**Kick-off: six-axis arc-welding robot arm**

A vehicle-parts group wants a floor-standing six-axis robot arm for its arc-welding cells, where it can't find enough welders. It runs two shifts, and its own fitters do and pay for the repairs. Two of them must be able to change any motor in the cell, with the arm still on its base. Their store will hold at most four types of motor for it.

What it has to do:
- Carry 10 kg, centred 100 mm from the tool flange.
- Reach 1,700 mm from the base's centre line to the wrist's bending axis, and turn through 270° on its base.
- Move each arm axis at 100°/s and each wrist axis at 200°/s, one at a time.
- Return to a taught point within 0.3 mm.
- Hold still when power fails, and start work after a four-week shutdown without being referenced again.
- Weigh no more than 400 kg, for the plant's 500 kg hoist, and pass a 1,000 mm gate with the arm pointing along the aisle.
- Live with spatter, fume and grinding dust. Welding current must not find its way through the wrist.

What is fixed:
- Floor: four M20 anchors on a 520 mm circle.
- Tool flange: ISO 9409-1-40-4-M6. The torch has a 22 mm neck and needs a collision switch.
- The customer's cabinet supplies three-phase 200 V servo power for each motor, 24 V and 5 V, through two multipole connectors. It can limit speed and travel by axis.

We expect to build 150 a year. We're a machine builder with a general machine shop. Tooling has to pay for itself at that number, and final assembly is two fitters with a small crane. It's a middle-priced machine: the customer will pay for long life, but not for show.

# The design

**What 10 kg does to the joints**

The load is 98 N. With the flange 140 mm from the bend axis, bending needs 98 × 0.24 = 24 N m. The hand sits 125 mm beside the wrist, so roll needs 98 × √(0.24² + 0.125²) = 27 N m. Held 100 mm sideways, the load asks 10 N m of twist. The drives are rated at 34, 40 and 15 N m, and the rest goes to the hand's own weight and to acceleration.

A 725 mm lower arm and a 1,240 mm forearm give the reach. With the elbow 60° open from square, the bend axis lies √(590² + 1,816²) = 1,910 mm from the shoulder, which stands over the waist axis.

**Where the heavy motors go**

The plain answer puts the elbow's motor and reducer at the elbow. They weigh 24.5 kg. With the lower arm level, the shoulder already holds 58 kg at 0.725 m and the arm's own 30 kg at about 0.36 m: 412 + 106 = 518 N m, from estimated masses. The elbow drive would add 174 and leave at most 8% of the rated 750 N m.

So both drives sit on the shoulder axis, facing each other. The far one turns a 220 mm crank, and a push rod carries its motion to the forearm's tail. The price is elbow travel of only ±60° about square. At 518 N m the shoulder also does without a balancing spring.

Waist, shoulder and elbow share one drive: a 1.5 kW motor and a 153 to 1 cycloidal reducer with its own main bearings. The motor gives 7.2 × 153 = 1,100 N m before losses; the reducer is rated at 784. At 3,000 rpm the output turns at 117.6°/s. At the elbow, payload and wrist take about 145 + 89 N m of the rated 450. The forearm may use the rest, which allows its 41 kg a centre 0.54 m ahead of the elbow. The wrist motors behind the elbow keep it nearer than that.

**A turret that runs on its reducer**

A separate slewing ring would locate the turret a second time. Instead the reducer's carrier is fixed to the foot, and its case carries the turret. The waist motor stands inside the drum. With an estimated 150 kg m² outstretched, the peak 1,500 N m gives 10 rad/s², so full speed takes 0.2 s.

The drum is a 400 mm steel column, 6 thick, welded between two rings. They are faced after welding, because the shoulder housing and the reducer need parallel seats.

**The push rod and its pivots**

At 60° from square the rod's lever halves. The drive's peak of 1,350 N m then pulls 1,350 / (0.22 × 0.5) = 12.3 kN. On a 28 × 3 tube (236 mm²) that is 52 MPa, under a quarter of mild steel's yield. The crank pin governs: 26 mm outside its boss, the pull bends its 25 mm with 320 N m, or 208 MPa. Its fatigue, and that of the rod's welds, must be worked out before release. The elbow and both rod eyes run on pairs of one taper roller bearing, 25 × 47 × 15, preloaded by fitted spacers so that no play reaches the torch.

**Three shafts through one forearm**

Motors at the wrist would put 5 kg at 1.24 m, another 61 N m on the elbow. They stand behind it instead and help to balance the forearm. Three 1 to 1 spur pairs drive three concentric shafts, and strain-wave sets of 80, 80 and 50 to 1 sit at the joints. Placed before the reduction, the gears' play counts little at roll: 0.08 mm at a 22 mm radius, divided by 80, is 0.012 mm at a 270 mm lever. Twist adds two mitre meshes: (0.08/17 + 2 × 0.08/10) / 50 makes 0.085 mm at the torch's 205 mm.

The hand swings beside the wrist rather than in a fork. One crossed-roller bearing then carries it, and the twist drive passes through the bend axis.

**Keeping arc and dust out**

The torch holder sits on a 3 mm phenolic disc. Insulating bushes and a glass-epoxy dowel complete the break, so no metal joins it to the flange. Lip seals close the waist, the pivots and the wrist joints, foam gaskets the two electrical boxes, and a rubber apron the front of the shoulder.

**What 150 a year asks of the shapes**

That number pays for wooden patterns and drilling jigs, not for dies. Apart from the drum, the big hollow pieces are sand castings with 1.2° of draft or more on their outer walls, and each needs a way out for its core. Foot, shoulder housing and motor adapters are cast iron, and the crank is ductile iron. The castings from the lower arm outward are aluminium A356, with both arms aged to T6.

The forearm's 8 mm wall is set by casting and stiffness. Even the full 1,350 N m on its smallest section, 119 × 112 mm (W about 104 cm³), gives only 13 MPa.

The elbow and wrist covers and the wrist's reducer rings are turned from bar. Hood and boxes are 2 mm sheet, laser-cut and folded. The hardened spur gears are hobbed, and the pivot pins are 42CrMo4. One small fairing under the wrist is printed in nylon.

**Leads that follow the swing**

Leads through the waist would need a hollow reducer, with the motor moved aside. Two conduits loop up outside the drum instead, with slack for the turn, to a junction box on the turret. A 28 mm conduit goes on over the elbow to the wrist motors. An 18 mm one takes the collision switch's lead forward, with a free loop for roll.

**Ends of travel**

The waist has 17° between the end of its range and its buffer, of which the switch takes 1°. At 10 rad/s² a stop from full speed takes 12°; the cabinet's delay and a stop on the brake alone are still to be worked out. The elbow has 2°, because the fork is in the way. Adjustable dogs therefore work two switches: one marks its last 12°, where the cabinet holds it to 25°/s, and the other trips 0.5° past the range. The crank has a like zone of 6°.

**Assembly and motor changes**

The turret is built up on the foot, then come the housing, crank and rod, lower arm and both side drives. The elbow is pinned in as a unit, and the wrist goes in from the front, with each mitre mesh shimmed. Boxes, conduits and torch holder come last.

The 11 kg waist motor lifts 44 mm clear of its seat and leaves through a 300 mm high window behind the front drum cover. The shoulder motors come off sideways. The hood slides back with no lead on it, and each wrist motor draws its pinion out through its own seat.

**Check against the brief**

- *10 kg at 100 mm:* met on static torque at every axis. The waist reducer's tilting capacity is to be confirmed with its maker: both arm drives at peak put 1,900 + 1,350 = 3,250 N m on it.
- *Reach 1,700 mm:* met, 1,910.
- *Turn 270°:* met, 300°.
- *Speed:* met, 117, 115 and 115°/s for the arm, 225, 225 and 360 for the wrist. The elbow's last 12° and the crank's last 6° are held to 25°/s, but the brief's reach needs neither: at 48° from square it is still √(804² + 1,670²) = 1,853 mm, and the crank's zone begins with the forearm past upright.
- *Return within 0.3 mm:* to be tested, with the play of all axes summed first.
- *Holding without power:* met at shoulder and elbow, where 8 N m × 153 = 1,220 N m of brake faces no more than 518. The wrist brakes are to be tested.
- *Four-week shutdown:* absolute encoders with a backup cell, estimated at 18 months; to be tested.
- *400 kg:* met, about 340 by the sum of the pieces; to be weighed.
- *1,000 mm gate:* met, 904 over the motors.
- *Motor change:* met by layout; times to be tested. With no spring, the arm must be held up before a shoulder or elbow motor comes off, because the brake leaves with the motor; so must the hand before a wrist motor does. The plant's hoist takes the lower arm by the eye over the elbow, or the forearm by a sling near the wrist; that it reaches into the cell is to be checked.
- *Four motor types:* met, three.
- *Anchors, flange, torch and supply:* met as given.
- *Spatter and dust:* to be tested. The apron is the piece most exposed.
- *Welding current:* met by the insulated holder; to be proved with a meter.
- *Long life:* not shown; bearing and reducer lives at two shifts are to be worked out.
- *Two fitters, small crane:* to be tried on the first robot.
- *Price and tooling:* neither is costed yet.

Two poses must stay barred. With the hand bent far down, the collision switch can meet the forearm; the ±120° bend range still allows it, so a limit must be worked out and set in the cabinet. With the crank more than 98° under level, the hood would near the junction box.

design.py (build123d, millimetres) builds the pieces and their assembly, and ends with product, the parts list, where each made piece names the folder of its shop programs. Its other words: bodies: what moves as one, the first standing still; joins: how the copies of a body hold; joints: a tree, each at 0 in the pose drawn; loops: pins that close a linkage; couples: gears, screws, belts and cables; cables: drawn only; order: each copy with the way it comes from, and how far; show: about six seconds of the product at work; stands: false if it is held, hung or bolted down; mounted: what a wall, door or bench holds; slings: cloth or cord fast to two bodies; carries: the load of its use; yearly: how many are made in a year; spec: the ratings, loads, sizes and flows of such a product; drives: what moves each axis; tools: tool points with their payload. Part 1 of 5:

FILE: design.py
"""Six-axis parallel-link welding robot, 10 kg: foot, drum, shoulder, lower arm, forearm and offset wrist."""

import math
from collections import defaultdict, namedtuple
from functools import cache

from build123d import *


# ---------------------------------------------------------------- axes and pose
SHOULDER_Z = 800
ARM = 725  # shoulder to elbow
FOREARM = 1240  # elbow to bend axis
SHAFT_Z = 35  # roll axis above the elbow
OFFSET = 125  # twist axis beside the roll axis
TOOL = 140  # bend axis to tool flange
CRANK = 220  # short side of the parallelogram
LEAN, PITCH, BEND = 25, 20, 105  # lower arm back from upright, forearm above level, hand down from straight
WAIST_RANGE, BACK_RANGE, FORWARD_RANGE, ELBOW_RANGE, ROLL_RANGE, BEND_RANGE, TWIST_RANGE = 150, 60, 90, 60, 180, 120, 200
CRANK_RANGE = 98  # the controller's limit for shoulder and elbow together: the crank this far under level, with the hood still clear of the junction box

AT_SHOULDER = Pos(0, 0, SHOULDER_Z)
AT_ARM = AT_SHOULDER * Rot(-LEAN, 0, 0)  # z along the arm, y to its back
AT_CRANK = AT_SHOULDER * Rot(-PITCH, 0, 0)
AT_FORE = AT_ARM * Pos(0, 0, ARM) * Rot(LEAN - PITCH, 0, 0)  # on the elbow axis, the wrist toward -y
AT_ROD = AT_CRANK * Pos(0, CRANK, 0) * Rot(PITCH - LEAN, 0, 0)
AT_WRIST = AT_FORE * Pos(0, -FOREARM, SHAFT_Z)
AT_HAND = AT_WRIST * Pos(OFFSET, 0, 0) * Rot(BEND - 90, 0, 0)  # the tool toward -z

# ---------------------------------------------------------------- features that many pieces share
PITCHES = {3: 0.5, 4: 0.7, 5: 0.8, 6: 1, 8: 1.25, 10: 1.5, 12: 1.75, 16: 2}
CLEAR = {3: 3.4, 4: 4.5, 5: 5.5, 6: 6.6, 8: 9, 10: 11}
CLINCH = {3: (4.2, 6.3, 1.5), 4: (5.4, 7.9, 2), 5: (6.4, 8.7, 2), 6: (8.7, 11, 4)}  # self-clinching nuts: hole in the sheet, body, height
DRAFT, EDGE = 1.2, 0.5  # EDGE: the chamfer on cut rims that a hand meets
LOW = (Align.CENTER, Align.CENTER, Align.MIN)
HERE, FLIP, HALF_TURN = Location(), Rot(180, 0, 0), Rot(0, 0, 180)
RIGHT, LEFT, BACK, FRONT = Rot(0, 90, 0), Rot(0, -90, 0), Rot(-90, 0, 0), Rot(90, 0, 0)  # z turned to +x, -x, +y, -y
CUT = Mode.SUBTRACT


def sin(a):
    return math.sin(math.radians(a))


def cos(a):
    return math.cos(math.radians(a))


def tan(a):
    return math.tan(math.radians(a))


def circle(d, n, z=0, start=0):
    """n places on a bolt circle, or one at each of a list of angles."""
    return [Rot(0, 0, start + a) * Pos(d / 2, 0, z) for a in (n if isinstance(n, tuple) else [360 * k / n for k in range(n)])]


def within(frame, spots):
    return [frame * s for s in spots]


def lifted(spots, z):
    return [s * Pos(0, 0, z) for s in spots]


def behind(spots, z=0):
    """The same holes, seen from a face that lies z below."""
    return [s * Pos(0, 0, -z) * FLIP for s in spots]


def chamfered(section):
    """The corners of a section; a third number breaks that corner."""
    out = []
    for k, p in enumerate(section):
        for q in (section[k - 1], section[(k + 1) % len(section)]) if len(p) > 2 else [None]:
            share = p[2] / math.dist(p[:2], q[:2]) if q else 0
            out.append(tuple(a + share * (b - a) for a, b in zip(p[:2], q or p)))
    return out


def outline(corners, plane=Plane.XY):
    """A face from its corners; a third number rounds that corner."""
    face = Face(Wire.make_polygon([c[:2] for c in corners]))
    for c in corners:
        if len(c) > 2:
            face = face.fillet_2d(c[2], [face.vertices().sort_by_distance(c[:2])[0]])
    return plane * (face if face.normal_at().Z > 0 else -face)


def turn(section, at=HERE, mode=Mode.ADD):
    """Revolves a section of (radius, z) about z."""
    plane = Plane(at)
    revolve(at * outline(chamfered(section), Plane.XZ), Axis(plane.origin, plane.z_dir), mode=mode)


def rod(d, z0, z1, at=HERE, mode=Mode.ADD):
    with Locations(at * Pos(0, 0, z0)):
        Cylinder(d / 2, z1 - z0, align=LOW, mode=mode)


def block(x, y, z, at=HERE, mode=Mode.ADD):
    with Locations(at * Pos(sum(x) / 2, sum(y) / 2, sum(z) / 2)):
        Box(abs(x[1] - x[0]), abs(y[1] - y[0]), abs(z[1] - z[0]), mode=mode)


def boss(d, z0, z1, at=HERE, mode=Mode.ADD, draft=2):
    """A round boss that narrows from d at z0 toward z1."""
    turn([(0, z0), (d / 2, z0), (d / 2 - abs(z1 - z0) * tan(draft), z1), (0, z1)], at, mode)


def drafted(corners, half, edge=0):
    """A side view (y, z) drawn out to both sides of the parting x = 0, its edges rounded."""
    with BuildPart() as side:
        extrude(outline(corners, Plane.YZ), half, taper=DRAFT)
        if edge:
            fillet(side.faces().sort_by(Axis.X)[-1].edges(), edge)
        mirror(about=Plane.YZ)
    return side.part


def drill(table):
    """Cuts a table of (kind, size, depth, places): "drill", "sink" (flat bottom), "ream", "tap" (blind) or "thread" (through)."""
    holes = []
    for kind, d, depth, spots in table:
        steps = [(d / 2, 0.01), (d / 2, -depth)]
        if kind == "tap":
            steps += [((d - PITCHES[d]) / 2, -depth), ((d - PITCHES[d]) / 2, -depth - 3 * PITCHES[d])]
        if kind == "ream":
            steps += [(d / 2 - 0.03, -depth), (d / 2 - 0.03, -depth - 1)]
        hole = Solid.revolve(Face(Wire.make_polygon([(r, 0, z) for r, z in [(0, 0.01), *steps, (0, steps[-1][1])]])), 360, Axis.Z)
        holes += [s * hole for s in spots]
    if holes:
        add(holes, mode=CUT)


def bush(outer, bore, length, edge=0.3):
    return [(bore / 2, 0, edge), (outer / 2, 0, edge), (outer / 2, length, edge), (bore / 2, length, edge)]


def round_piece(section, table=()):
    with BuildPart() as piece:
        turn(section)
        drill(table)
    return piece.part


def zero_mark(spot):
    """A drilled dot. An axis is at its zero when its two dots, or its dot and an edge, stand in line"""
    return ("drill", 2, 1, [spot])


# Parallel keys lie on +x of their shafts, set screws on -x. The keys in thin tubes are smaller than the usual ones for their diameter.
Key = namedtuple("Key", "w length seat")  # square section; depth of the seat in the shaft
TUBE_KEY, ROLL_KEY, MOTOR_KEY = Key(2, 8, 1), Key(3, 10, 1.5), Key(5, 20, 3)


def key_floor(key, d, z):
    return Pos(d / 2 - key.seat, 0, z) * RIGHT


def key_body(key, at=HERE, mode=Mode.ADD):
    with BuildSketch(Plane(at)) as plan:
        SlotOverall(key.length, key.w)
    extrude(plan.sketch, key.w, dir=Plane(at).z_dir, mode=mode)


def keyway_top(key, bore):
    return bore / 2 + key.w - key.seat + 0.2


def keyway(key, bore, z0, z1):
    block((0, keyway_top(key, bore)), (-key.w / 2, key.w / 2), (z0, z1), mode=CUT)


# Sheet metal: a base panel and flanges. A flange bends off the edge a to b of its parent, which lies to the right of that edge.
Panel = namedtuple("Panel", "frame corners holes parent a b angle radius")
Sheet = namedtuple("Sheet", "t panels")


def base_panel(t, frame, corners, holes=()):
    return Sheet(t, [Panel(frame, list(corners), list(holes), None, None, None, 0, 0)])


def edge_frame(parent, a, b):
    return parent.frame * Pos(*a) * Rot(0, 0, math.degrees(math.atan2(b[1] - a[1], b[0] - a[0])))


def flange(sheet, parent, a, b, angle, length=0, radius=None):
    """Adds a flange of that flat length, its own x along the bend; holes are (x, y, d), windows (x, y, (width, height))."""
    radius = radius or sheet.t
    axis, wide = sheet.t + radius if angle > 0 else -radius, math.dist(a, b)
    frame = edge_frame(parent, a, b) * Pos(0, 0, axis) * Rot(angle, 0, 0) * Pos(0, 0, -axis)
    sheet.panels.append(Panel(frame, [(0, 0), (wide, 0), (wide, length), (0, length)], [], parent, a, b, angle, radius))
    return sheet.panels[-1]


def on_panel(panel, point):
    """Where a point of the piece lies in a panel's own x and y."""
    p = (panel.frame.inverse() * Pos(*point)).position
    return (p.X, p.Y)


def pierce(panel, spots, size):
    panel.holes.extend((*on_panel(panel, tuple(s.position)), size) for s in spots)


def opening(x, y, size):
    return Pos(x, y) * (outline(oblong(-size[0] / 2, size[0] / 2, -size[1] / 2, size[1] / 2, 2)) if isinstance(size, tuple) else Face(Wire.make_circle(size / 2)))


def folded(sheet):
    with BuildPart() as piece:
        for p in sheet.panels:
            if p.parent:
                edge, wide = edge_frame(p.parent, p.a, p.b), math.dist(p.a, p.b)
                hinge = Plane(edge * Pos(0, 0, sheet.t + p.radius if p.angle > 0 else -p.radius))
                cut_face = edge * outline([(0, 0), (wide, 0), (wide, sheet.t), (0, sheet.t)], Plane.XZ)
                revolve(cut_face, Axis(hinge.origin, hinge.x_dir * math.copysign(1, p.angle)), abs(p.angle))
            extrude(p.frame * outline(p.corners), sheet.t, dir=Plane(p.frame).z_dir)
            for hole in p.holes:
                extrude(p.frame * opening(*hole), sheet.t, dir=Plane(p.frame).z_dir, mode=CUT)
    return piece.part


def oblong(x0, x1, y0, y1, *radius):
    return [(x0, y0, *radius), (x1, y0, *radius), (x1, y1, *radius), (x0, y1, *radius)]


# ---------------------------------------------------------------- main drive, the same on axes 1 to 3: z = 0 on the reducer's seat, the motor toward +z
RV_NAME, RV_RATIO = "two-stage cycloidal reducer, size 80, 153 to 1, 784 N m, with main bearings and input gear", 153
RV_SEAT, RV_FLANGE, RV_SPIGOT, RV_CARRIER, RV_PILOT = 190, 222, 188, 160, 80
SEAT_D = RV_SEAT + 0.15  # the bore that takes it
RV_OUT, RV_RIM, RV_TOP, RV_HEADS = -42, 20, 26, 12
RV_CASE_BOLTS = circle(204, 12, 0, 15)
RV_OUT_BOLTS, RV_PINS = circle(120, (46, 74, 166, 194, 286, 314)), circle(120, 3, RV_OUT, 60)
RV_PIN = (10, 24)  # the pilot alone centres the carrier; three spring pins back its screws up in shear, and yield to what their holes stray
PILOT_H, FACE_RING, RING_GROOVE = 4, 134, 1.5  # the driven hub's pilot; the O-ring round the carrier's screws and pins, cord 2, and its groove's depth
DRAIN_D, DRAIN_DOWN = 6.75, 10
ADAPTER_RIM, MOTOR_Z = 34, 71
MOTOR_BOLTS = circle(145, 4, MOTOR_Z, 45)  # 130 mm servo flange: 110 spigot, four M8 on 145
MOTOR_FLANGE, MOTOR_D, MOTOR_SPIGOT, MOTOR_SHAFT = 14, 126, 110, 22
STATOR_END, BRAKE_END, MOTOR_END = 135, 188, 230
SOCKET_R, SOCKET_THREAD = 76, 26
MOTOR_SOCKETS = [Pos(0, 0, z) * FRONT * Pos(0, 0, SOCKET_R) for z in (82, 208)]  # power and brake; encoder
PLUG_DROP, PLUG_NOSE = 34, 30
INPUT_SCREW = Pos(0, 0, 53) * LEFT * Pos(0, 0, MOTOR_SHAFT / 2 + 6)


def make_reducer_case():
    r = RV_CARRIER / 2 + 0.1
    with BuildPart() as case:
        turn([(r, -37), (RV_SEAT / 2, -37, 1), (RV_SEAT / 2, 0), (RV_FLANGE / 2, 0, 1), (RV_FLANGE / 2, RV_RIM, 1), (RV_SPIGOT / 2, RV_RIM),
              (RV_SPIGOT / 2, 21), (RV_SPIGOT / 2 - 1.6, 21), (RV_SPIGOT / 2 - 1.6, 23.8), (RV_SPIGOT / 2, 23.8), (RV_SPIGOT / 2, RV_TOP, 0.5), (r, RV_TOP),
              (r, 16), (r + 6, 10), (r + 6, -20), (r, -26)])
        drill([("drill", CLEAR[8], RV_RIM, lifted(RV_CASE_BOLTS, RV_RIM))])
    return case.part


def make_reducer_carrier():
    r = RV_CARRIER / 2
    with BuildPart() as carrier:
        turn([(15, RV_OUT + 5), (RV_PILOT / 2, RV_OUT + 5), (RV_PILOT / 2, RV_OUT, 0.5), (r, RV_OUT, 1), (r, -25.95), (r + 6, -19.95), (r + 6, 9.95), (r, 15.95), (r, RV_TOP, 1), (15, RV_TOP)])
        turn(oblong(FACE_RING / 2, FACE_RING / 2 + 2.7, RV_OUT, RV_OUT + RING_GROOVE), mode=CUT)
        for crankshaft in circle(84, 3):
            turn([(0, RV_TOP), (11, RV_TOP), (11, 28), (31, 28, 0.5), (31, 37, 0.5), (21, 37), (21, 35), (11, 35), (11, 40, 1), (0, 40)], crankshaft)
        drill([("drill", CLEAR[10], RV_TOP - RV_OUT, lifted(RV_OUT_BOLTS, RV_TOP)), ("sink", 17.5, RV_TOP - RV_HEADS, lifted(RV_OUT_BOLTS, RV_TOP)), ("drill", RV_PIN[0], RV_PIN[1] / 2, behind(RV_PINS))])
    return carrier.part


def carrier_pin_holes(at):
    """In the driven hub; H12, as spring pins ask."""
    return ("drill", RV_PIN[0], RV_PIN[1] / 2 + 1, within(at, RV_PINS))


def drain_plug(at, hub):
    return at * Rot(0, 0, 240) * Pos(hub / 2, 0, RV_OUT - DRAIN_DOWN) * RIGHT


def drain_holes(at, hub):
    """Old grease leaves through the carrier's bore, the pilot, and a plug in the rim of the driven hub."""
    return [("drill", DRAIN_D, PILOT_H + DRAIN_DOWN + 3.5, [at * Pos(0, 0, RV_OUT + PILOT_H)]), ("drill", DRAIN_D, hub / 2, [drain_plug(at, hub)]), ("tap", 8, 11, [drain_plug(at, hub)])]


def make_reducer_input_gear():
    with BuildPart() as gear:
        turn([(0, 27), (10.9, 27, 0.5), (10.9, 38), (14, 41), (18, 41, 1), (18, 64, 1), (MOTOR_SHAFT / 2, 64, 0.5), (MOTOR_SHAFT / 2, 43), (0, 43)])
        block((0, 13.8), (-3, 3), (43, 64), mode=CUT)  # keyway
        drill([("thread", 5, 9, [INPUT_SCREW * Pos(0, 0, 1)])])
    return gear.part


ADAPTER = [(RV_SPIGOT / 2 + 0.01, RV_RIM, 0.8), (112, RV_RIM, 1), (112, ADAPTER_RIM, 1), (93, ADAPTER_RIM), (93, 54, 2), (85, 54), (85, MOTOR_Z, 2),
           (MOTOR_SPIGOT / 2 + 0.01, MOTOR_Z, 0.8), (MOTOR_SPIGOT / 2 + 0.01, 44), (76, 44), (76, 27), (RV_SPIGOT / 2 + 0.01, 27)]
GREASE_PORTS = circle(144, 2, MOTOR_Z)  # the reducer is filled through one, beside the motor's flange; the other lets the air out
ADAPTER_HOLES = [("drill", CLEAR[8], ADAPTER_RIM - RV_RIM, lifted(RV_CASE_BOLTS, ADAPTER_RIM)), ("tap", 8, 18, MOTOR_BOLTS), ("drill", 5, MOTOR_Z - 44, GREASE_PORTS), ("tap", 6, 10, GREASE_PORTS)]


def make_motor_adapter():
    return round_piece(ADAPTER, ADAPTER_HOLES)


def socket(at):
    rod(32, -18, -8, at)
    rod(SOCKET_THREAD, -8, 0, at)


def make_motor_stator():
    """z = 0 on the flange; the ribbed case round the winding."""
    ribs = [p for z in range(26, 126, 10) for p in ((MOTOR_D / 2, z), (MOTOR_D / 2 - 2.5, z + 1), (MOTOR_D / 2 - 2.5, z + 4), (MOTOR_D / 2, z + 5))]
    with BuildPart() as case:
        extrude(outline(oblong(-65, 65, -65, 65, 14)), MOTOR_FLANGE)
        turn([(0, -5), (MOTOR_SPIGOT / 2, -5, 0.5), (MOTOR_SPIGOT / 2, 1), (MOTOR_D / 2, 1), *ribs, (MOTOR_D / 2, STATOR_END, 1), (0, STATOR_END)])
        turn([(0, -5), (12.55, -5), (12.55, 19.9), (36, 19.9), (36, 120.1), (12.55, 120.1), (12.55, STATOR_END), (0, STATOR_END)], mode=CUT)
        socket(MOTOR_SOCKETS[0])
        drill([("drill", CLEAR[8], MOTOR_FLANGE, lifted(MOTOR_BOLTS, MOTOR_FLANGE - MOTOR_Z))])
    return case.part


def make_motor_rotor():
    with BuildPart() as rotor:  # shaft, magnets, brake disc and code disc
        turn([(0, -28), (MOTOR_SHAFT / 2, -28, 0.5), (MOTOR_SHAFT / 2, -7), (12.5, -7), (12.5, 20), (35, 20), (35, 120), (12.5, 120), (12.5, 146), (45, 146), (45, 152),
              (10, 152), (10, 200), (28, 200), (28, 202), (0, 202)])
        block((8, 13.5), (-3, 3), (-26, -9))  # key 6 x 6
    return rotor.part


def make_motor_brake():
    return round_piece([(13.5, STATOR_END), (MOTOR_D / 2, STATOR_END, 1), (MOTOR_D / 2, BRAKE_END, 1), (11, BRAKE_END), (11, 152.3), (47, 152.3), (47, 145.7), (13.5, 145.7)])


def make_motor_encoder():
    with BuildPart() as cap:
        turn([(32, BRAKE_END), (61, BRAKE_END), (61, MOTOR_END, 6), (40, MOTOR_END), (39, MOTOR_END - 1.5), (0, MOTOR_END - 1.5), (0, 206), (32, 206)])
        socket(MOTOR_SOCKETS[1])
        for head in circle(96, 4, 0, 45):
            rod(7, MOTOR_END - 1, MOTOR_END + 2, head)
    return cap.part


def make_motor_plug():
    """Keyed elbow plug; z = 0 on the socket's mouth, the lead leaves toward +x."""
    with BuildPart() as plug:
        turn([(SOCKET_THREAD / 2, -7), (18, -7, 1), (18, 10, 1), (15, 10), (15, PLUG_DROP + 14, 4), (0, PLUG_DROP + 14), (0, 0), (SOCKET_THREAD / 2, 0)])
        rod(20, 0, PLUG_NOSE, Pos(0, 0, PLUG_DROP) * RIGHT)
    return plug.part


# ---------------------------------------------------------------- buffers and overtravel switches
BUFFER_L, BUFFER_W, BUFFER_T = 56, 24, 12
BUFFER = oblong(-BUFFER_L / 2, BUFFER_L / 2, -BUFFER_W / 2, BUFFER_W / 2, 3)
SWITCH_BOLTS, SWITCH_H = [Pos(x, 0, 0) for x in (-8, 8)], 6


def switch_bolts(switches):
    return [s * b for s in switches for b in SWITCH_BOLTS]


def make_buffer():
    with BuildPart() as buffer:
        extrude(outline(BUFFER), BUFFER_T)
    return buffer.part


# ---------------------------------------------------------------- foot and waist: the turret runs on the main bearings of its reducer, whose carrier is screwed and pinned to the foot
FOOT_SIDE, FOOT_CORNER, FOOT_FLANGE, FOOT_D, FOOT_H, FOOT_WALL, FOOT_BLEND = 470, 115, 28, 456, 140, 10, 16
FOOT_DECK, FOOT_BOSS, BOSS_LOW, RIB_RING = 124, 156, 116, 132  # underside of the top wall; the carrier's boss and its underside; the ring that joins the ribs
SOLE_EDGE = 1  # chamfer round the sole, wide enough to clean up on the cast outline
FOOT_NECK, NECK_HALF, NECK_Z = 290, 70, 100  # the duct that carries the connector box
ANCHORS = circle(520, 4, FOOT_FLANGE, 45)  # M20 floor anchors
BAND_D, BAND_H, BAND_BORE, DECK_Z, DECK_T = FOOT_D + 2, 20, 420, 170, 19
BAND_BOLTS = circle(438, 4, FOOT_H, 45)
AT_WAIST = Pos(0, 0, DECK_Z + DECK_T)
BOSS_Z, WAIST_ZERO = DECK_Z + DECK_T + RV_OUT, 30
BLOCK_ANGLE, BLOCK_R, BLOCK_H, HEAD_SINK = 6.5, 178, 25, 10.5  # two like blocks meet on a buffer 17 degrees past the range
AT_BLOCKS = Pos(0, 0, FOOT_H) * Rot(0, 0, 90), Pos(0, 0, DECK_Z) * Rot(0, 0, 270) * FLIP  # on the foot, and under the deck
BLOCK_FLANKS = [Rot(0, 0, side * BLOCK_ANGLE) * Pos(BLOCK_R, -side * BUFFER_T / 2, BLOCK_H / 2) * way for side, way in ((-1, FRONT), (1, BACK))]
BLOCK = [tuple((flank * Pos(end * BUFFER_L / 2, 0)).position)[:2] for flank, ends in zip(BLOCK_FLANKS, ((-1, 1), (1, -1))) for end in ends]
BLOCK_BOLTS = [Pos(BLOCK_R + x, 0) for x in (-14, 14)]
BLOCK_HOLES = [("drill", CLEAR[10], BLOCK_H, lifted(BLOCK_BOLTS, BLOCK_H)), ("sink", 18, HEAD_SINK, lifted(BLOCK_BOLTS, BLOCK_H))]
DOG_CIRCLE, DOG_SLEEVE = 250, 8
WAIST_DOG = circle(DOG_CIRCLE, (-5, 5), DECK_Z, 270)  # two screw heads: the leading one trips a switch 1 degree past the range, which leaves 16 to brake in, and the other holds it open up to the stop
WAIST_SWITCHES = [s * Rot(0, 0, 90) for s in circle(DOG_CIRCLE, (-19, 19), FOOT_H, 90)]
SWITCH_WAYS = circle(DOG_CIRCLE, (-5, 5), FOOT_H, 90)
FOOT_TOOLING = circle(352, (210, 330), FOOT_H)  # with those of the block, these holes hold the casting while its sole is milled
DRAIN_LAND, DRAIN_Z = 22, 62
FOOT_DRAIN = Rot(0, 0, 30) * Pos(FOOT_D / 2, 0, DRAIN_Z) * RIGHT  # a hose leads the reducer's old grease to this plug
DRAIN_ENDS = [Pos(0, 0, BOSS_LOW) * FLIP, *behind([FOOT_DRAIN], DRAIN_LAND)]
NECK_BOLTS = [Pos(x, FOOT_NECK, z) * BACK for x in (-50, 50) for z in (40, 80)]
NECK_WAY, EARTH_STUD = Pos(0, FOOT_NECK, 58) * BACK, Pos(26, FOOT_NECK, 42) * BACK
FOOT_HOLES = [
    ("drill", 22, FOOT_FLANGE, ANCHORS), ("tap", 10, 18.5, lifted(RV_OUT_BOLTS, BOSS_Z)), carrier_pin_holes(AT_WAIST), ("tap", 5, 11, BAND_BOLTS),
    ("thread", 10, FOOT_H - FOOT_DECK, within(AT_BLOCKS[0], BLOCK_BOLTS)), ("tap", 3, 8, switch_bolts(WAIST_SWITCHES)), ("drill", 8, FOOT_H - FOOT_DECK, SWITCH_WAYS + FOOT_TOOLING),
    ("thread", 8, BOSS_Z + PILOT_H - BOSS_LOW, [Pos(0, 0, BOSS_Z + PILOT_H)]), ("thread", 8, DRAIN_LAND, [FOOT_DRAIN]), ("tap", 6, 11, [*NECK_BOLTS, EARTH_STUD]), ("drill", 20, 22, [NECK_WAY])]


def foot_body(stock=0):
    r, top, flange_outline = FOOT_D / 2, FOOT_H + stock, outline(oblong(-FOOT_SIDE / 2, FOOT_SIDE / 2, -FOOT_SIDE / 2, FOOT_SIDE / 2, FOOT_CORNER))
    radius = lambda z: r + 1 - (z - 1) * tan(DRAFT)
    with BuildPart() as foot:
        extrude(flange_outline, FOOT_FLANGE, taper=2)
        fillet(foot.faces().sort_by(Axis.Z)[-1].edges(), 4)
        with BuildPart():  # the blend between flange and wall runs out at the flange's sides
            revolve(outline([(0, 1), (r + 20, 1), (r + 20, FOOT_FLANGE - 1), (radius(FOOT_FLANGE - 1) - 0.3, FOOT_FLANGE - 1, FOOT_BLEND), (r - 1, FOOT_FLANGE + 20), (0, FOOT_FLANGE + 20)], Plane.XZ), Axis.Z)
            extrude(flange_outline, FOOT_FLANGE + 21, taper=2, mode=Mode.INTERSECT)
        revolve(outline([(0, 1), (radius(1), 1), (radius(top), top), (0, top)], Plane.XZ), Axis.Z)
        extrude(outline(oblong(-NECK_HALF, NECK_HALF, 180, FOOT_NECK + 2 + stock)), NECK_Z, taper=DRAFT)
        if stock:
            boss(FOOT_BOSS + 3 * stock, FOOT_H, BOSS_Z + stock)
            boss(RV_PILOT + 3 * stock, BOSS_Z, BOSS_Z + PILOT_H + stock)
            extrude(foot.faces().sort_by(Axis.Z)[0], stock)
    return foot.part


def foot_room():
    """The core: the hollow underside less the boss, a ring and six ribs, and the duct to the connector box"""
    r = FOOT_D / 2
    with BuildPart() as room:
        revolve(outline([(0, -5), (r - FOOT_WALL + 1, -5), (r - FOOT_WALL - 3, FOOT_DECK, 8), (FOOT_BOSS / 2 + 8, FOOT_DECK), (FOOT_BOSS / 2, BOSS_LOW), (0, BOSS_LOW)], Plane.XZ), Axis.Z)
        turn([(RIB_RING / 2 - 11, BOSS_LOW + 1), (RIB_RING / 2, BOSS_LOW + 1), (RIB_RING / 2 - 1.5, FOOT_DECK - 48), (RIB_RING / 2 - 9.5, FOOT_DECK - 48)], mode=CUT)
        for k in range(6):
            extrude(Rot(0, 0, 60 * k) * outline(oblong(RIB_RING / 2 - 8, r, -5.5, 5.5), Plane.XY.offset(FOOT_DECK + 1)), -55, taper=2, mode=CUT)
        block((DRAIN_Z - FOOT_DECK - 1, 12), (-11, 11), (-DRAIN_LAND, 0), FOOT_DRAIN, CUT)
        extrude(outline(oblong(-35, 35, 180, FOOT_NECK - 16, 8), Plane.XY.offset(-5)), NECK_Z - 8, taper=2)
    return room.part


def make_foot():
    with BuildPart() as foot:
        add(foot_body())
        add(foot_room(), mode=CUT)
        block((-NECK_HALF - 5, NECK_HALF + 5), (FOOT_NECK, FOOT_NECK + 10), (-1, NECK_Z + 1), mode=CUT)
        chamfer(foot.faces().sort_by(Axis.Z)[0].outer_wire().edges(), SOLE_EDGE)
        turn([(0, FOOT_H), (FOOT_BOSS / 2, FOOT_H), (FOOT_BOSS / 2, BOSS_Z), (RV_PILOT / 2 - 0.01, BOSS_Z), (RV_PILOT / 2 - 0.01, BOSS_Z + PILOT_H, 0.8), (0, BOSS_Z + PILOT_H)])
        drill(FOOT_HOLES)
    return foot.part


def make_stop_block():
    return flat_piece(BLOCK, 0, BLOCK_H, BLOCK_HOLES)


BAND_HOLES = [("drill", CLEAR[5], BAND_H, lifted(BAND_BOLTS, BAND_H)), ("sink", 10, 9, lifted(BAND_BOLTS, BAND_H)),
              zero_mark(Rot(0, 0, WAIST_ZERO) * Pos(BAND_D / 2, 0, FOOT_H + BAND_H - 4) * RIGHT)]


def make_seam_band():
    with BuildPart() as band:
        rod(BAND_D, FOOT_H, FOOT_H + BAND_H)
        chamfer(band.edges().filter_by(GeomType.CIRCLE), EDGE)
        rod(BAND_BORE, FOOT_H, FOOT_H + BAND_H, mode=CUT)
        drill(BAND_HOLES)
    return band.part


def make_waist_seal():
    r, z, lip = FOOT_D / 2, FOOT_H + BAND_H, DECK_Z + 1  # drawn free: the deck presses its lip down by 1
    return round_piece([(r - 14, z), (r - 1, z), (r - 1, z + 4), (r - 4, z + 5), (r - 1, lip), (r - 3, lip), (r - 8, z + 5), (r - 14, z + 5)])


# ---------------------------------------------------------------- drum: a column welded between two rings, which are then faced; a ground plate is dowelled and screwed to each; a sheet cover in two halves
DRUM_D, DRUM_TOP, COVER_T, COLUMN_D, COLUMN_T, PLATE_T = 460, 600, 1.5, 400, 6, 14
RIM_D, COLUMN_TOP = DRUM_D - 2 * COVER_T - 0.2, DRUM_TOP - PLATE_T
RING_D, RING_BORE, RING_T, RING_CIRCLE, SEAM_GAP = 412, 350, 13, 368, 0.5
AT_RINGS = HERE, Pos(0, 0, DECK_Z + DECK_T + COLUMN_TOP) * Rot(0, 180, 0)
Roll = namedtuple("Roll", "d t low high start arc")  # a rolled shell, from the angle start on
COLUMN = Roll(COLUMN_D, COLUMN_T, DECK_Z + DECK_T + RING_T, COLUMN_TOP - RING_T, 70, 360)
COVERS = {half: Roll(DRUM_D, COVER_T, DECK_Z + 1, DRUM_TOP - 1, start, 180) for half, start in (("Front", 130), ("Rear", 310))}
SERVICE_WINDOW, WINDOW_R = Roll(COLUMN_D, COLUMN_T, 245, 545, 233, 76), 15  # behind the front cover: the waist motor comes out here between two hands
COVER_TOP, COVER_FOOT, COVER_MIDDLE = [[s * RIGHT for half in (0, 180) for s in circle(d, angles, z, half)]
                                       for d, angles, z in ((RIM_D, (137, 182, 227, 272, 303), DRUM_TOP - PLATE_T / 2), (RIM_D, (137, 186, 303), DECK_Z + 10), (COLUMN_D, (182, 227), 385))]
STANDOFF = (RIM_D - COLUMN_D) / 2
DRUM_WAY = Pos(0, COLUMN_D / 2, 505) * BACK  # the waist motor's leads
DRUM_PLUG, PLUG_HOLE = Pos(0, -DRUM_D / 2, 290) * FRONT, 16
PLATE_BOLTS, PLATE_SUNK, LOW_SINK = circle(RING_CIRCLE, (22.5, 157.5, 202.5, 337.5), DRUM_TOP), circle(RING_CIRCLE, (72, 108, 135, 247.5, 292.5), DRUM_TOP), 6.5
RING_BOLTS, RING_DOWELS = lifted(PLATE_BOLTS + PLATE_SUNK, -PLATE_T), circle(RING_CIRCLE, 2, COLUMN_TOP)
DECK_BOLTS = lifted(within(AT_RINGS[1], RING_BOLTS), DECK_T)
CHEEK_BOLTS = circle(RING_CIRCLE, (-48, -41, 41, 48), DRUM_TOP)  # from inside the drum, through ring and plate into the far cheek, which takes the push rod's pull
HOUSING_LEDGE, FRONT_ROW, REAR_ROW, FRAME_END = 18, -156, 194, 14  # the housing's floor ends where the crank's pin begins to sweep
FLOOR_BOLTS = [Pos(x, y, DRUM_TOP) for x in (-96, 0) for y in (-72, 72)]
HOUSING_BOLTS = [Pos(x, y, DRUM_TOP) for y, xs in ((FRONT_ROW, (-96, -32, 32, 58)), (REAR_ROW, (-84, -28, 28, 84))) for x in xs] + FLOOR_BOLTS
HOUSING_DOWELS = [Pos(0, y, DRUM_TOP) for y in (FRONT_ROW, REAR_ROW)]
FLOOR_WAYS = [Pos(-104, y, DRUM_TOP) for y in (-100, 100)]  # the leads of the shoulder's switches
HANGER_FEET = [Pos(x, 218, DRUM_TOP) for x in (-30, 30)]
PLATE_WINDOW = [(FRAME_END, -110, 6), (116, -110, 6), (116, 114, 6), (110, 126, 6), (110, 162, 6), (FRAME_END, 162, 6)]
DECK_HOLES = [("drill", CLEAR[10], DECK_T, DECK_BOLTS), ("sink", 18, HEAD_SINK, DECK_BOLTS), ("ream", 8, 9, behind(within(AT_RINGS[1], RING_DOWELS))), ("thread", 8, DECK_T, within(AT_WAIST, RV_CASE_BOLTS)),
              ("thread", 10, DECK_T, within(AT_BLOCKS[1], BLOCK_BOLTS)), ("thread", 12, DECK_T, behind(WAIST_DOG)), ("tap", 5, 10, COVER_FOOT)]
RING_HOLES = [("thread", 10, RING_T, RING_BOLTS), ("ream", 8, RING_T, RING_DOWELS), ("drill", CLEAR[10], RING_T, lifted(CHEEK_BOLTS, -PLATE_T))]
COLUMN_HOLES = [("thread", 5, COLUMN_T + 1, COVER_MIDDLE), ("drill", 25, COLUMN_T + 2, [DRUM_WAY])]
COVER_HOLES = [("drill", CLEAR[5], 4, lifted(COVER_TOP + COVER_FOOT + lifted(COVER_MIDDLE, STANDOFF), 2)), ("drill", 25, 4, lifted([DRUM_WAY], STANDOFF + 2)), ("drill", PLUG_HOLE, 4, lifted([DRUM_PLUG], 1)),
               ("drill", 2, 4, [Rot(0, 0, WAIST_ZERO) * Pos(DRUM_D / 2 + 1, 0, DECK_Z + 5) * RIGHT])]  # the last is the waist's zero mark
PLATE_HOLES = [("drill", CLEAR[10], PLATE_T, PLATE_BOLTS + PLATE_SUNK + CHEEK_BOLTS), ("sink", 18, LOW_SINK, PLATE_SUNK), ("ream", 8, 9, behind(RING_DOWELS)), ("thread", 10, PLATE_T, HOUSING_BOLTS), ("ream", 8, PLATE_T, HOUSING_DOWELS),
               ("drill", 10, PLATE_T, FLOOR_WAYS), ("tap", 5, 10, COVER_TOP), ("thread", 6, PLATE_T, HANGER_FEET)]


def make_drum_deck():
    top = DECK_Z + DECK_T
    return round_piece([(SEAT_D / 2, DECK_Z), (RIM_D / 2, DECK_Z, EDGE), (RIM_D / 2, top), (SEAT_D / 2, top, 0.5)], DECK_HOLES)


def sector(roll, gap=0, more=0, mode=Mode.ADD):
    """Part of a tube. gap: how much shorter it is along the arc; more: how much thicker on each side."""
    short = math.degrees(2 * gap / (roll.d - roll.t))
    revolve(Rot(0, 0, roll.start + short / 2) * outline(oblong(roll.d / 2 - roll.t - more, roll.d / 2 + more, roll.low, roll.high), Plane.XZ), Axis.Z, roll.arc - short, mode=mode)


def make_drum_column():
    with BuildPart() as column:
        sector(COLUMN, SEAM_GAP)
        sector(SERVICE_WINDOW, more=1, mode=CUT)
        fillet(column.edges().filter_by(GeomType.LINE).filter_by_position(Axis.Z, SERVICE_WINDOW.low, SERVICE_WINDOW.high).filter_by(lambda e: e.length < 2 * COLUMN_T), WINDOW_R)
        drill(COLUMN_HOLES)
    return column.part


def make_drum_ring():
    return round_piece(oblong(RING_BORE / 2, RING_D / 2, COLUMN_TOP - RING_T, COLUMN_TOP), RING_HOLES)


def drum_cover(half):
    with BuildPart() as cover:
        sector(COVERS[half], SEAM_GAP)
        drill(COVER_HOLES)
    return cover.part


def make_turntable_plate():
    with BuildPart() as plate:
        rod(RIM_D, COLUMN_TOP, DRUM_TOP)
        extrude(outline(PLATE_WINDOW, Plane.XY.offset(COLUMN_TOP)), PLATE_T, mode=CUT)  # the crank dips through here
        chamfer(plate.faces().sort_by(Axis.Z)[-1].edges(), EDGE)
        drill(PLATE_HOLES)
    return plate.part


# ---------------------------------------------------------------- shoulder housing
HOUSING_HALF, GAP_HALF, BARREL_D, NEAR_BARREL, FAR_BARREL = 130, 112, 256, 165, 212
HOUSING_FRONT, HOUSING_REAR, FRONT_WALL_Z, POST_Z = -190, 208, 665, 805
RV_X = 149  # the reducers' seats
AT_NEAR, AT_FAR = AT_SHOULDER * Pos(-RV_X, 0, 0) * LEFT * Rot(0, 0, -90), AT_SHOULDER * Pos(RV_X, 0, 0) * RIGHT * Rot(0, 0, 90)  # their -y points down
HUB_X = RV_X + RV_OUT  # faces of lower arm and crank
LAND_D = 226
BARREL_FLAT = SHOULDER_Z + BARREL_D / 2 - 3  # seat of the eye bolts; the casting lies on it while its sole is milled
EYE_SEATS = [Pos(x, 0, BARREL_FLAT) for x in (-134, 134)]
EYE_THREAD, EYE_SHANK = 16, 27  # DIN 580 M16; the holes are tapped through the barrel's wall, so that the collars seat
FRAME_ANGLE, FRAME_TOP, FRAME_WALL, STOP_R = 18, 702, 12, 112  # a hollow buttress under the arm's hub braces the near cheek; its flanks carry the shoulder's buffers
FRAME_FLANKS = [AT_SHOULDER * Rot(side * FRAME_ANGLE, 0, 0) * Pos(FRAME_END, -side * BUFFER_T, -STOP_R) * Rot(0, 0, -side * DRAFT) * way for side, way in ((-1, FRONT), (1, BACK))]
SHOULDER_BUFFERS = [flank * Pos(-(k + 0.5) * (BUFFER_L + 2), 0) for flank in FRAME_FLANKS for k in range(2)]
GUSSETS, GUSSET_T = ((-142, 672), (135, 750)), 14  # y and top of the two gussets of the near cheek
CHEEK_FEET, FOOT_REACH, CHEEK_FOOT_H = (-128, 128), 152, 34  # y of two feet outside the far cheek, their end and their height
INNER_WALL = AT_SHOULDER * Pos(-GAP_HALF, 0, 0) * RIGHT  # its x points down
SHOULDER_SWITCHES = within(INNER_WALL, circle(2 * STOP_R, (-FRAME_ANGLE - 10, FRAME_ANGLE + 10)))
OVERRUN = 13  # from the end of the range to the buffer; the switch trips 10 before that
ARM_LUGS = (-BACK_RANGE - OVERRUN - FRAME_ANGLE, FORWARD_RANGE + OVERRUN + FRAME_ANGLE)  # their striking faces, from straight down toward the front
CRANK_T, CRANK_HUB, CRANK_TIP = 20, 73, 32
CRANK_SLOPE = math.degrees(math.asin((CRANK_HUB - CRANK_TIP) / CRANK))
RIB_X, SWITCH_SINK = 86, 4  # a rib on the far cheek carries the crank's buffer, and a pocket its switches
SLOW_ALONG, POCKET_END = 100, 240  # along the crank's flank: the slow zone's switch, and where the leads leave the pocket


def crank_flank(down, x, along=150):
    """On the crank's lower flank when the crank points so far under level; z points away from it, x along it toward the hub."""
    return AT_SHOULDER * Rot(CRANK_SLOPE - down, 0, 0) * Pos(x, along, -CRANK_HUB) * FLIP * Rot(0, 0, 90)


CRANK_BUFFER = crank_flank(CRANK_RANGE + 7, (RIB_X + GAP_HALF) / 2) * Pos(0, 0, BUFFER_T) * FLIP
CRANK_SWITCH = crank_flank(CRANK_RANGE + 2, GAP_HALF + SWITCH_SINK) * BACK
SLOW_SWITCH = crank_flank(CRANK_RANGE - 6, GAP_HALF + SWITCH_SINK, SLOW_ALONG) * BACK  # it marks the crank's last 6 degrees, where the cabinet brakes at more than 25 degrees a second
POST_SCREWS = [Pos(side * (GAP_HALF + HOUSING_HALF) / 2, -174, POST_Z - 1) for side in (-1, 1)]
APRON_BOLTS = [Pos(x, HOUSING_FRONT, 640) * FRONT for x in (-80, 80)]
HOUSING_HOLES = [
    ("tap", 8, 18, within(AT_NEAR, RV_CASE_BOLTS) + within(AT_FAR, RV_CASE_BOLTS)), ("ream", 8, HOUSING_LEDGE, behind(HOUSING_DOWELS)), ("thread", EYE_THREAD, BARREL_FLAT - SHOULDER_Z - RV_SEAT / 2 + 1, EYE_SEATS),
    ("sink", 11, 3, lifted(POST_SCREWS, 3)), ("tap", 6, 11.5, POST_SCREWS)]
TOOLING_SPOTS = [Pos(0, y, z) for y, z in ((-160, 640), (160, 640), (-155, 785))]  # holes through both cheeks to hold the casting by
TOOLING_HOLES = [("drill", CLEAR[8], HOUSING_HALF - RIB_X, [s * side * Pos(0, 0, HOUSING_HALF) for s in TOOLING_SPOTS for side in (LEFT, RIGHT)])]
HOUSING_JIG_HOLES = [("drill", CLEAR[10], HOUSING_LEDGE, behind(HOUSING_BOLTS)), ("tap", 10, 21, behind(CHEEK_BOLTS)), ("drill", 8, HOUSING_LEDGE, behind(FLOOR_WAYS)), ("tap", 6, 10, APRON_BOLTS), ("tap", 3, 8, switch_bolts([*SHOULDER_SWITCHES, CRANK_SWITCH, SLOW_SWITCH])),
                     zero_mark(INNER_WALL * Rot(0, 0, -ARM_LUGS[0]) * Pos(STOP_R + 10, 0)), zero_mark(crank_flank(0, GAP_HALF, 100) * BACK)]  # against the rear lug with the arm upright; against the crank when level


def housing_body(stock=0):
    z0, sole = DRUM_TOP - 3 - stock, DRUM_TOP - 1 - stock
    with BuildPart() as body:
        add(drafted([(HOUSING_FRONT - 2.5, z0), (HOUSING_REAR, z0), (HOUSING_REAR, 690, 20), (120, POST_Z), (HOUSING_FRONT - 1, POST_Z + 3, 8)], HOUSING_HALF))
        for y in CHEEK_FEET:
            pad = [(y - 22, sole), (y + 22, sole), (y + 22, DRUM_TOP + CHEEK_FOOT_H, 10), (y - 22, DRUM_TOP + CHEEK_FOOT_H, 10)]
            extrude(outline(pad, Plane.YZ.offset(GAP_HALF)), FOOT_REACH - GAP_HALF, taper=DRAFT)
        for side, end in ((LEFT, NEAR_BARREL), (RIGHT, FAR_BARREL)):
            revolve(AT_SHOULDER * side * outline([(0, 0), (BARREL_D / 2 + 3, 0), (BARREL_D / 2 + 3 - end * tan(DRAFT), end, 6), (0, end)], Plane.XZ), Axis((0, 0, SHOULDER_Z), (1, 0, 0)))
    return body.part


def housing_ribs(stock=0):
    """Floor, buttress and gussets of the near cheek, and the rib of the far one"""
    sole, floor = DRUM_TOP - stock, DRUM_TOP + HOUSING_LEDGE
    wide = lambda z, wall=0: (SHOULDER_Z - z) * tan(FRAME_ANGLE) - (BUFFER_T + wall) / cos(FRAME_ANGLE)
    frame = lambda low, high, wall=0: outline([(-wide(low, wall), low), (wide(low, wall), low), (wide(high, wall), high), (-wide(high, wall), high)], Plane.YZ.offset(FRAME_END))
    with BuildPart() as ribs:
        extrude(outline([(-175, sole), (-80, sole), (-80, FRAME_TOP - 10), (-100, FRAME_TOP - 10), (-128, FRONT_WALL_Z), (-175, FRONT_WALL_Z)], Plane.YZ.offset(RIB_X)), GAP_HALF + 1 - RIB_X)
        block((-100, 100), (-30, 30), (0, 40), CRANK_BUFFER, CUT)
        block((-GAP_HALF - 1, FRAME_END), (-150, 185), (sole, floor))
        extrude(frame(floor - 5, FRAME_TOP), GAP_HALF + 1 + FRAME_END, dir=(-1, 0, 0), taper=-DRAFT)
        extrude(frame(floor, FRAME_TOP - FRAME_WALL, FRAME_WALL), GAP_HALF + FRAME_END, dir=(-1, 0, 0), mode=CUT)
        for y, top in GUSSETS:
            extrude(outline([(-GAP_HALF - 1, floor - 1), (FRAME_END, floor - 1), (FRAME_END, floor + 12), (-90, top), (-GAP_HALF - 1, top)], Plane.XZ.offset(-y)), GUSSET_T, dir=(0, 1, 0))
    return ribs.part


def housing_room(stock=0, reach=0):
    """The core: the gap between the cheeks less the ribs, and both bores; reach: its prints."""
    low, high, ledge = DRUM_TOP - 10 - reach, SHOULDER_Z + BARREL_D / 2 + 10 + reach, DRUM_TOP + HOUSING_LEDGE
    front, rear = HOUSING_FRONT - 10 - reach, HOUSING_REAR + 10 + reach
    with BuildPart() as room:
        extrude(outline([(-142, low), (178, low), (178, ledge, 3), (rear, ledge), (rear, high), (front, high), (front, FRONT_WALL_Z), (-171, FRONT_WALL_Z, 3), (-171, ledge, 4), (-142, ledge)], Plane.YZ), GAP_HALF, both=True)
        add(housing_ribs(stock), mode=CUT)
        block((-90, 22), (-11, 11), (0, SWITCH_SINK + 1), CRANK_SWITCH)
        block((SLOW_ALONG - POCKET_END, 22), (-24, 11), (0, SWITCH_SINK + 1), SLOW_SWITCH)
        block((ROD_X - 16, ROD_X + 16), (177, rear), (ledge - 11, ledge + 1))  # the push rod dips in here when the arm overruns to the back
        for at, end in ((AT_NEAR, NEAR_BARREL), (AT_FAR, FAR_BARREL)):
            out = end - RV_X + 1 + reach
            turn([(0, -40), (SEAT_D / 2 - stock, -40), (SEAT_D / 2 - stock, 2 + stock / 2), (LAND_D / 2 + 2, 2 + stock / 2), (LAND_D / 2 + 2, out), (0, out)], at)
    return room.part


def make_shoulder_housing():
    with BuildPart() as housing:
        add(housing_body())
        add(housing_room(), mode=CUT)
        block((-200, 200), (-250, 250), (DRUM_TOP - 20, DRUM_TOP), mode=CUT)
        block((-250, 250), (-50, 50), (BARREL_FLAT, BARREL_FLAT + 10), mode=CUT)
        block((-200, 200), (HOUSING_FRONT - 10, HOUSING_FRONT), (DRUM_TOP, FRONT_WALL_Z + 4), mode=CUT)
        for at in (AT_NEAR, AT_FAR):
            turn([(0, -1), (SEAT_D / 2, -1), (SEAT_D / 2, -0.5), (SEAT_D / 2 + 0.5, 0), (LAND_D / 2 + 2, 0), (LAND_D / 2 + 2, 3), (0, 3)], at, CUT)
        drill(HOUSING_HOLES + HOUSING_JIG_HOLES + TOOLING_HOLES)
    return housing.part


# ---------------------------------------------------------------- lower arm: z along it from the shoulder, y to its back
ARM_HALF, ARM_WALL, FORK_HALF, FORK_GAP = 85, 8, 112, 74
HUB_D, FORK_R, FORK_START, SWELL, CROTCH = 152, 76, 405, 42, 585
ARM_SIDE = [(-82, -82, 78), (82, -82, 78), (72, 190), (64, 430), (56, 560), (-58, 560), (-62, 420), (-72, 160)]
FORK_SIDE = [(-61, FORK_START), (61, FORK_START), (60, 570, 200), (FORK_R + 4, 690, 200), (FORK_R + 4, ARM + FORK_R + 4, FORK_R), (-FORK_R - 4, ARM + FORK_R + 4, FORK_R), (-FORK_R - 4, 690, 200), (-63, 570, 200)]
BEVEL_Z, BEVEL_Y = 492, -62  # the crotch slopes away from the forearm at both ends of its swing
BEVEL = 90 - ELBOW_RANGE
BACK_BEVEL, FORE_LOW = BEVEL - 2, -52  # the underside of the tail lands flat on two buffers 2 degrees past the range
BACK_BUFFERS = [Pos(0, 0, ARM) * Rot(BACK_BEVEL, 0, 0) * Pos(0, FORE_LOW - BUFFER_T, -along) * BACK for along in (216, 216 - BUFFER_W - 2)]
EYE_RELIEF, RELIEF_D, RELIEF_X = Rot(-BEVEL + 3, 0, 0) * Pos(0, 0, CRANK) * RIGHT, 80, 28  # room for the lower rod eye while the front pad is pressed in
CUP_D, CUP_X = 116, 92  # recess for the pin's head and nut
AT_ELBOW = Pos(0, 0, ARM)
ELBOW_FACES = [AT_ELBOW * side * Pos(0, 0, FORK_HALF - 2) for side in (LEFT, RIGHT)]
ELBOW_COVER_BOLTS = circle(130, 4, 0, 45)
# Two dogs in the fork work two switches on the forearm. The inner track marks the last 12 degrees of the range, where the cabinet brakes at more than 25 degrees a second:
# from full speed that takes 11 degrees. The outer one trips 0.5 past the range, and the 1.1 degrees of braking from there end before the stops. Wide holes let each dog be set by 2.5 degrees
SLOW_ANGLE, TRIP_ANGLE, DOG_END, DOG_T = ELBOW_RANGE - 12, ELBOW_RANGE + 0.5, 112, 8

SLOW_TRACK, TRIP_TRACK, DOG_RADII = 45, 68, (38, 56, FORK_R)
DOG_BOLTS, DOG_PLAY, WASHER_T = circle(2 * SLOW_TRACK, (70, 100)), 9, 2
AT_DOGS = [AT_ELBOW * Pos(FORK_GAP, 0, 0) * LEFT, AT_ELBOW * Pos(FORK_GAP - DOG_T, 0, 0) * RIGHT * HALF_TURN]  # x along the arm; the second is turned over
DOG_SCREWS = [Pos(CUP_X, *tuple((at * b).position)[1:]) * RIGHT for at in AT_DOGS for b in DOG_BOLTS]
STRIP_Y, STRIP_Z = -73, 165
STRIP_BOLTS = [Pos(x, STRIP_Y, STRIP_Z) * FRONT for x in (-60, 60)]
LUG_END, LUG_R = GAP_HALF - SWITCH_H - 3.5, 128  # the lugs pass 3.5 over the switches
AT_POCKETS = Pos(0, 0, 606)
POCKET_HOLES = [AT_POCKETS * side * Pos(0, 0, FORK_HALF - 19) for side in (LEFT, RIGHT)]
ARM_CLIP = Pos(FORK_HALF, -38, 475) * RIGHT * Rot(0, 0, -90)
PIN_D, SLEEVE_D, PIN_FLANGE = 25, 30, 51
PIN_BOLTS, AT_ELBOW_PIN = circle(41, 4, 0, 45), AT_ELBOW * RIGHT * Pos(0, 0, CUP_X)
AT_PAD = Pos(0, BEVEL_Y, BEVEL_Z) * Rot(-BEVEL, 0, 0) * FRONT * Pos(0, 64, 0)
ARM_DRIVE = AT_ARM.inverse() * AT_NEAR
ARM_BOLTS = lifted(within(ARM_DRIVE, RV_OUT_BOLTS), RV_OUT)
ARM_HOLES = [("tap", 10, 18.5, ARM_BOLTS), carrier_pin_holes(ARM_DRIVE), ("tap", 5, 11, within(AT_ELBOW_PIN, PIN_BOLTS)), ("tap", 5, 11.5, [f * b for f in ELBOW_FACES for b in ELBOW_COVER_BOLTS]),
             ("thread", 6, 16, STRIP_BOLTS), ("thread", 5, 10, [ARM_CLIP]), ("drill", DOG_PLAY, CUP_X - FORK_GAP, DOG_SCREWS), *drain_holes(ARM_DRIVE, HUB_D)]
ARM_TOOLING = [Pos(0, y, 100) for y in (-35, 35)]  # between the cheeks of the shoulder; with the holes in the pockets they hold the casting for milling
ARM_TOOLING_HOLES = [("drill", CLEAR[8], FORK_HALF - 19 - FORK_GAP, POCKET_HOLES), ("drill", CLEAR[8], ARM_WALL + 2, [s * side * Pos(0, 0, ARM_HALF + 1) for s in ARM_TOOLING for side in (LEFT, RIGHT)])]


def arm_body(stock=0):
    with BuildPart() as body:
        add(drafted(ARM_SIDE, ARM_HALF, 8))
        with BuildPart():  # the fork swells from the box
            add(drafted(FORK_SIDE, FORK_HALF, 4))
            extrude(outline([(-ARM_HALF + 3, FORK_START), (ARM_HALF - 3, FORK_START), (FORK_HALF + 1, FORK_START + SWELL), (FORK_HALF + 1, 900), (-FORK_HALF - 1, 900), (-FORK_HALF - 1, FORK_START + SWELL)], Plane.XZ), 100, both=True, mode=Mode.INTERSECT)
        boss(HUB_D, ARM_HALF - 10, HUB_X + PILOT_H + stock, LEFT)
        with BuildPart():  # each lug is as wide as the buttress that it strikes
            for a, side in zip(ARM_LUGS, (1, -1)):
                add(Rot(-a, 0, 0) * drafted([(0, -50), (0, -LUG_R, 5), (side * 20, 2 - LUG_R, 10), (side * 56, -50)], LUG_END))
            block((FRAME_END, LUG_END + 1), (-2 * LUG_R, 2 * LUG_R), (-2 * LUG_R, 2 * LUG_R), mode=CUT)
        boss(RELIEF_D + 3, ARM_HALF + 5, RELIEF_X, EYE_RELIEF, CUT, DRAFT)
        extrude(outline([(STRIP_Y, STRIP_Z - 14, 3), (-60, STRIP_Z - 14), (-60, STRIP_Z + 14), (STRIP_Y, STRIP_Z + 14, 3)], Plane.YZ), ARM_HALF - 8, both=True)
        for side in (LEFT, RIGHT):
            boss(CUP_D - 1.5 * stock, FORK_HALF + 1, CUP_X + stock, AT_ELBOW * side, CUT, 1.2 if stock else 0)
        for x in (-1, 1):  # a pocket in each cheek
            extrude(outline(oblong(-30, 30, 575, 638, 14), Plane.YZ.offset(x * (FORK_HALF + 1))), 20, dir=(-x, 0, 0), taper=8, mode=CUT)
    return body.part


def back_bevel(y, under=0):
    """The height of the crotch's rear slope, or of a plane under it."""
    return ARM - (BUFFER_T - FORE_LOW + under + y * cos(BACK_BEVEL)) / sin(BACK_BEVEL)


def arm_room(reach=0):
    """The core: the hollow of the box and the gap of the fork, joined by two windows in the back of the crotch."""
    rise, top = (CROTCH - BEVEL_Z) * tan(BEVEL), ARM + FORK_R + 10 + reach
    wide, ridge = FORK_R + 10 + reach, (back_bevel(0) - CROTCH) * tan(BACK_BEVEL)
    with BuildPart() as room:
        extrude(outline([(-71, -71, 66), (71, -71, 66), (62, 190), (52, 430), (50, BEVEL_Z - 4), (4, CROTCH - 12), (-4, CROTCH - 12), (-51, BEVEL_Z - 4), (-52, 420), (-60, 160)], Plane.YZ), ARM_HALF - ARM_WALL, both=True)
        fillet(room.faces().filter_by(Axis.X).edges(), 3)
        swell = [(ARM_HALF - 14, FORK_START + 1), (FORK_HALF - 9, FORK_START + SWELL + 3, 6), (FORK_HALF - 9, BEVEL_Z - 5, 6)]  # it follows the outside, so the wall stays even
        extrude(outline(swell + [(-x, *rest) for x, *rest in swell[::-1]], Plane.XZ), 51, both=True)
        extrude(outline([(y, back_bevel(y, under)) for y, under in ((-2, 9), (60, 9), (60, -9), (-2, -9))], Plane.YZ), FORK_GAP + 9, both=True, mode=CUT)
        rod(RELIEF_D + 2 * ARM_WALL + 3, RELIEF_X - ARM_WALL, ARM_HALF, EYE_RELIEF, CUT)
        rod(100, 0, ARM_HALF + 1 + reach, RIGHT)
        extrude(outline([(-wide, BEVEL_Z), (BEVEL_Y - 6, BEVEL_Z - 6 / tan(BEVEL)), (BEVEL_Y + rise, CROTCH, 4), (ridge, CROTCH, 4), (6 - BEVEL_Y, back_bevel(6 - BEVEL_Y)), (wide, BEVEL_Z), (wide, top), (-wide, top)], Plane.YZ), FORK_GAP, both=True)
        for x in (-1, 1):
            extrude(outline(oblong(x * 34, x * 66, BEVEL_Z, CROTCH - 28, 12), Plane.XZ), -70, dir=(0, -1, 0))
    return room.part


def make_lower_arm():
    with BuildPart() as arm:
        add(arm_body())
        add(arm_room(), mode=CUT)
        turn([(RV_PILOT / 2 - 0.01, HUB_X), (HUB_D / 2 + 3, HUB_X), (HUB_D / 2 + 3, HUB_X + 10), (RV_PILOT / 2 - 0.51, HUB_X + 10), (RV_PILOT / 2 - 0.51, HUB_X + PILOT_H), (RV_PILOT / 2 - 0.01, HUB_X + PILOT_H - 0.5)], LEFT, CUT)
        for face in ELBOW_FACES:
            rod(2 * FORK_R + 24, 0, 5, face, CUT)
        rod(SLEEVE_D, -FORK_HALF, FORK_HALF, AT_ELBOW * RIGHT, CUT)
        drill(ARM_HOLES + ARM_TOOLING_HOLES)
    return arm.part


ELBOW_COVER = [(0, 3), (54, 3), (57, 0), (72, 0, 0.5), (72, 6, 2), (0, 6)]
ELBOW_COVER_HOLES = [("drill", CLEAR[5], 6, lifted(ELBOW_COVER_BOLTS, 6))]


def make_elbow_cover():
    return round_piece(ELBOW_COVER, ELBOW_COVER_HOLES)


DOG_HOLES = [("thread", 5, DOG_T, lifted(DOG_BOLTS, DOG_T))]


def dog_outline():
    inner, middle, outer = DOG_RADII
    with BuildSketch() as dog:
        with BuildLine():
            arcs = [CenterArc((0, 0), r, start, end - start) for r, start, end in ((middle, SLOW_ANGLE, TRIP_ANGLE), (outer, TRIP_ANGLE, DOG_END), (inner, DOG_END, SLOW_ANGLE))]
            for arc, following in zip(arcs, arcs[1:] + arcs[:1]):
                Line(arc @ 1, following @ 0)
        make_face()
        fillet(dog.vertices(), 1.5)
    return dog.sketch


def make_elbow_dog():
    with BuildPart() as dog:
        extrude(dog_outline(), DOG_T, dir=(0, 0, 1))
        drill(DOG_HOLES)
    return dog.part


PAD, PAD_T = oblong(-56, 56, -24, 24, 8), 8


def make_stop_pad():
    with BuildPart() as pad:
        extrude(outline(PAD), PAD_T)
    return pad.part


# ---------------------------------------------------------------- crank, push rod and pivots
CRANK_BOSS, PIN_BOSS_X, PIN_SINK = 58, 82, 3  # the boss round the crank's pin and its face; the recess for the pin's head
TAPER_D, TAPER_T, PIN_THREAD, PIN_HEAD, NUT_T = 47, 15, 24, 6, 12  # taper roller bearings 32005; locknuts M24 x 1.5
TAPER_SEAT = TAPER_D - 0.04  # their cups are pressed in
TAPER_SHOULDER = 40  # bore of the shoulders behind the cups; it leaves the cages free
EYE_D, EYE_W, EYE_LIP, EYE_X, ROD_D, ROD_WALL, ROD_SEAT = 66, 39, 5, 35, 28, 3, 29
EYE_SEAL, CAP_SPIGOT = (30, 37, 4), 2
EYE_BEARINGS = (EYE_X + EYE_LIP, EYE_X + EYE_W - CAP_SPIGOT)
ROD_X = sum(EYE_BEARINGS) / 2
CAP_BOLTS = circle(57, 4, 0, 45)
AT_CRANK_PIN = Pos(0, CRANK, 0)
CRANK_DRIVE = AT_CRANK.inverse() * AT_FAR
CRANK_HOLES = [("thread", 10, CRANK_T, lifted(within(CRANK_DRIVE, RV_OUT_BOLTS), RV_OUT)), carrier_pin_holes(CRANK_DRIVE),
               ("ream", PIN_D, HUB_X - PIN_BOSS_X, [AT_CRANK_PIN * RIGHT * Pos(0, 0, HUB_X)]), ("sink", 33, PIN_SINK, [AT_CRANK_PIN * RIGHT * Pos(0, 0, HUB_X)])]
CRANK_DRAIN = drain_holes(CRANK_DRIVE, 2 * CRANK_HUB)


def crank_blank(stock=0):
    back = HUB_X - CRANK_T - stock
    with BuildPart() as crank:
        with BuildSketch(Plane.YZ.offset(back)):
            with BuildLine():
                hub = CenterArc((0, 0), CRANK_HUB + 0.035 * stock, 90 - CRANK_SLOPE, 180 + 2 * CRANK_SLOPE)
                tip = CenterArc((CRANK, 0), CRANK_TIP + 0.035 * stock, CRANK_SLOPE - 90, 180 - 2 * CRANK_SLOPE)
                Line(hub @ 1, tip @ 0)
                Line(tip @ 1, hub @ 0)
            make_face()
        extrude(amount=CRANK_T + 2 * stock, taper=2)
        if stock:
            boss(RV_PILOT + 3 * stock, HUB_X, HUB_X + PILOT_H + stock, RIGHT)
            boss(CRANK_BOSS + 2.5 * stock, back, PIN_BOSS_X - stock, AT_CRANK_PIN * RIGHT)
    return crank.part


def make_crank():
    with BuildPart() as crank:
        add(crank_blank())
        turn([(0, HUB_X), (RV_PILOT / 2 - 0.01, HUB_X), (RV_PILOT / 2 - 0.01, HUB_X + PILOT_H, 0.5), (0, HUB_X + PILOT_H)], RIGHT)
        rod(CRANK_BOSS, PIN_BOSS_X, HUB_X - CRANK_T, AT_CRANK_PIN * RIGHT)
        drill(CRANK_HOLES + CRANK_DRAIN)
    return crank.part


ROD_EYE = [(EYE_SEAL[1] / 2, 0, 0.5), (EYE_D / 2, 0, 1), (EYE_D / 2, EYE_W, 1), (TAPER_SEAT / 2, EYE_W, 0.5), (TAPER_SEAT / 2, EYE_LIP),
           (TAPER_SHOULDER / 2, EYE_LIP), (TAPER_SHOULDER / 2, EYE_SEAL[2]), (EYE_SEAL[1] / 2, EYE_SEAL[2])]
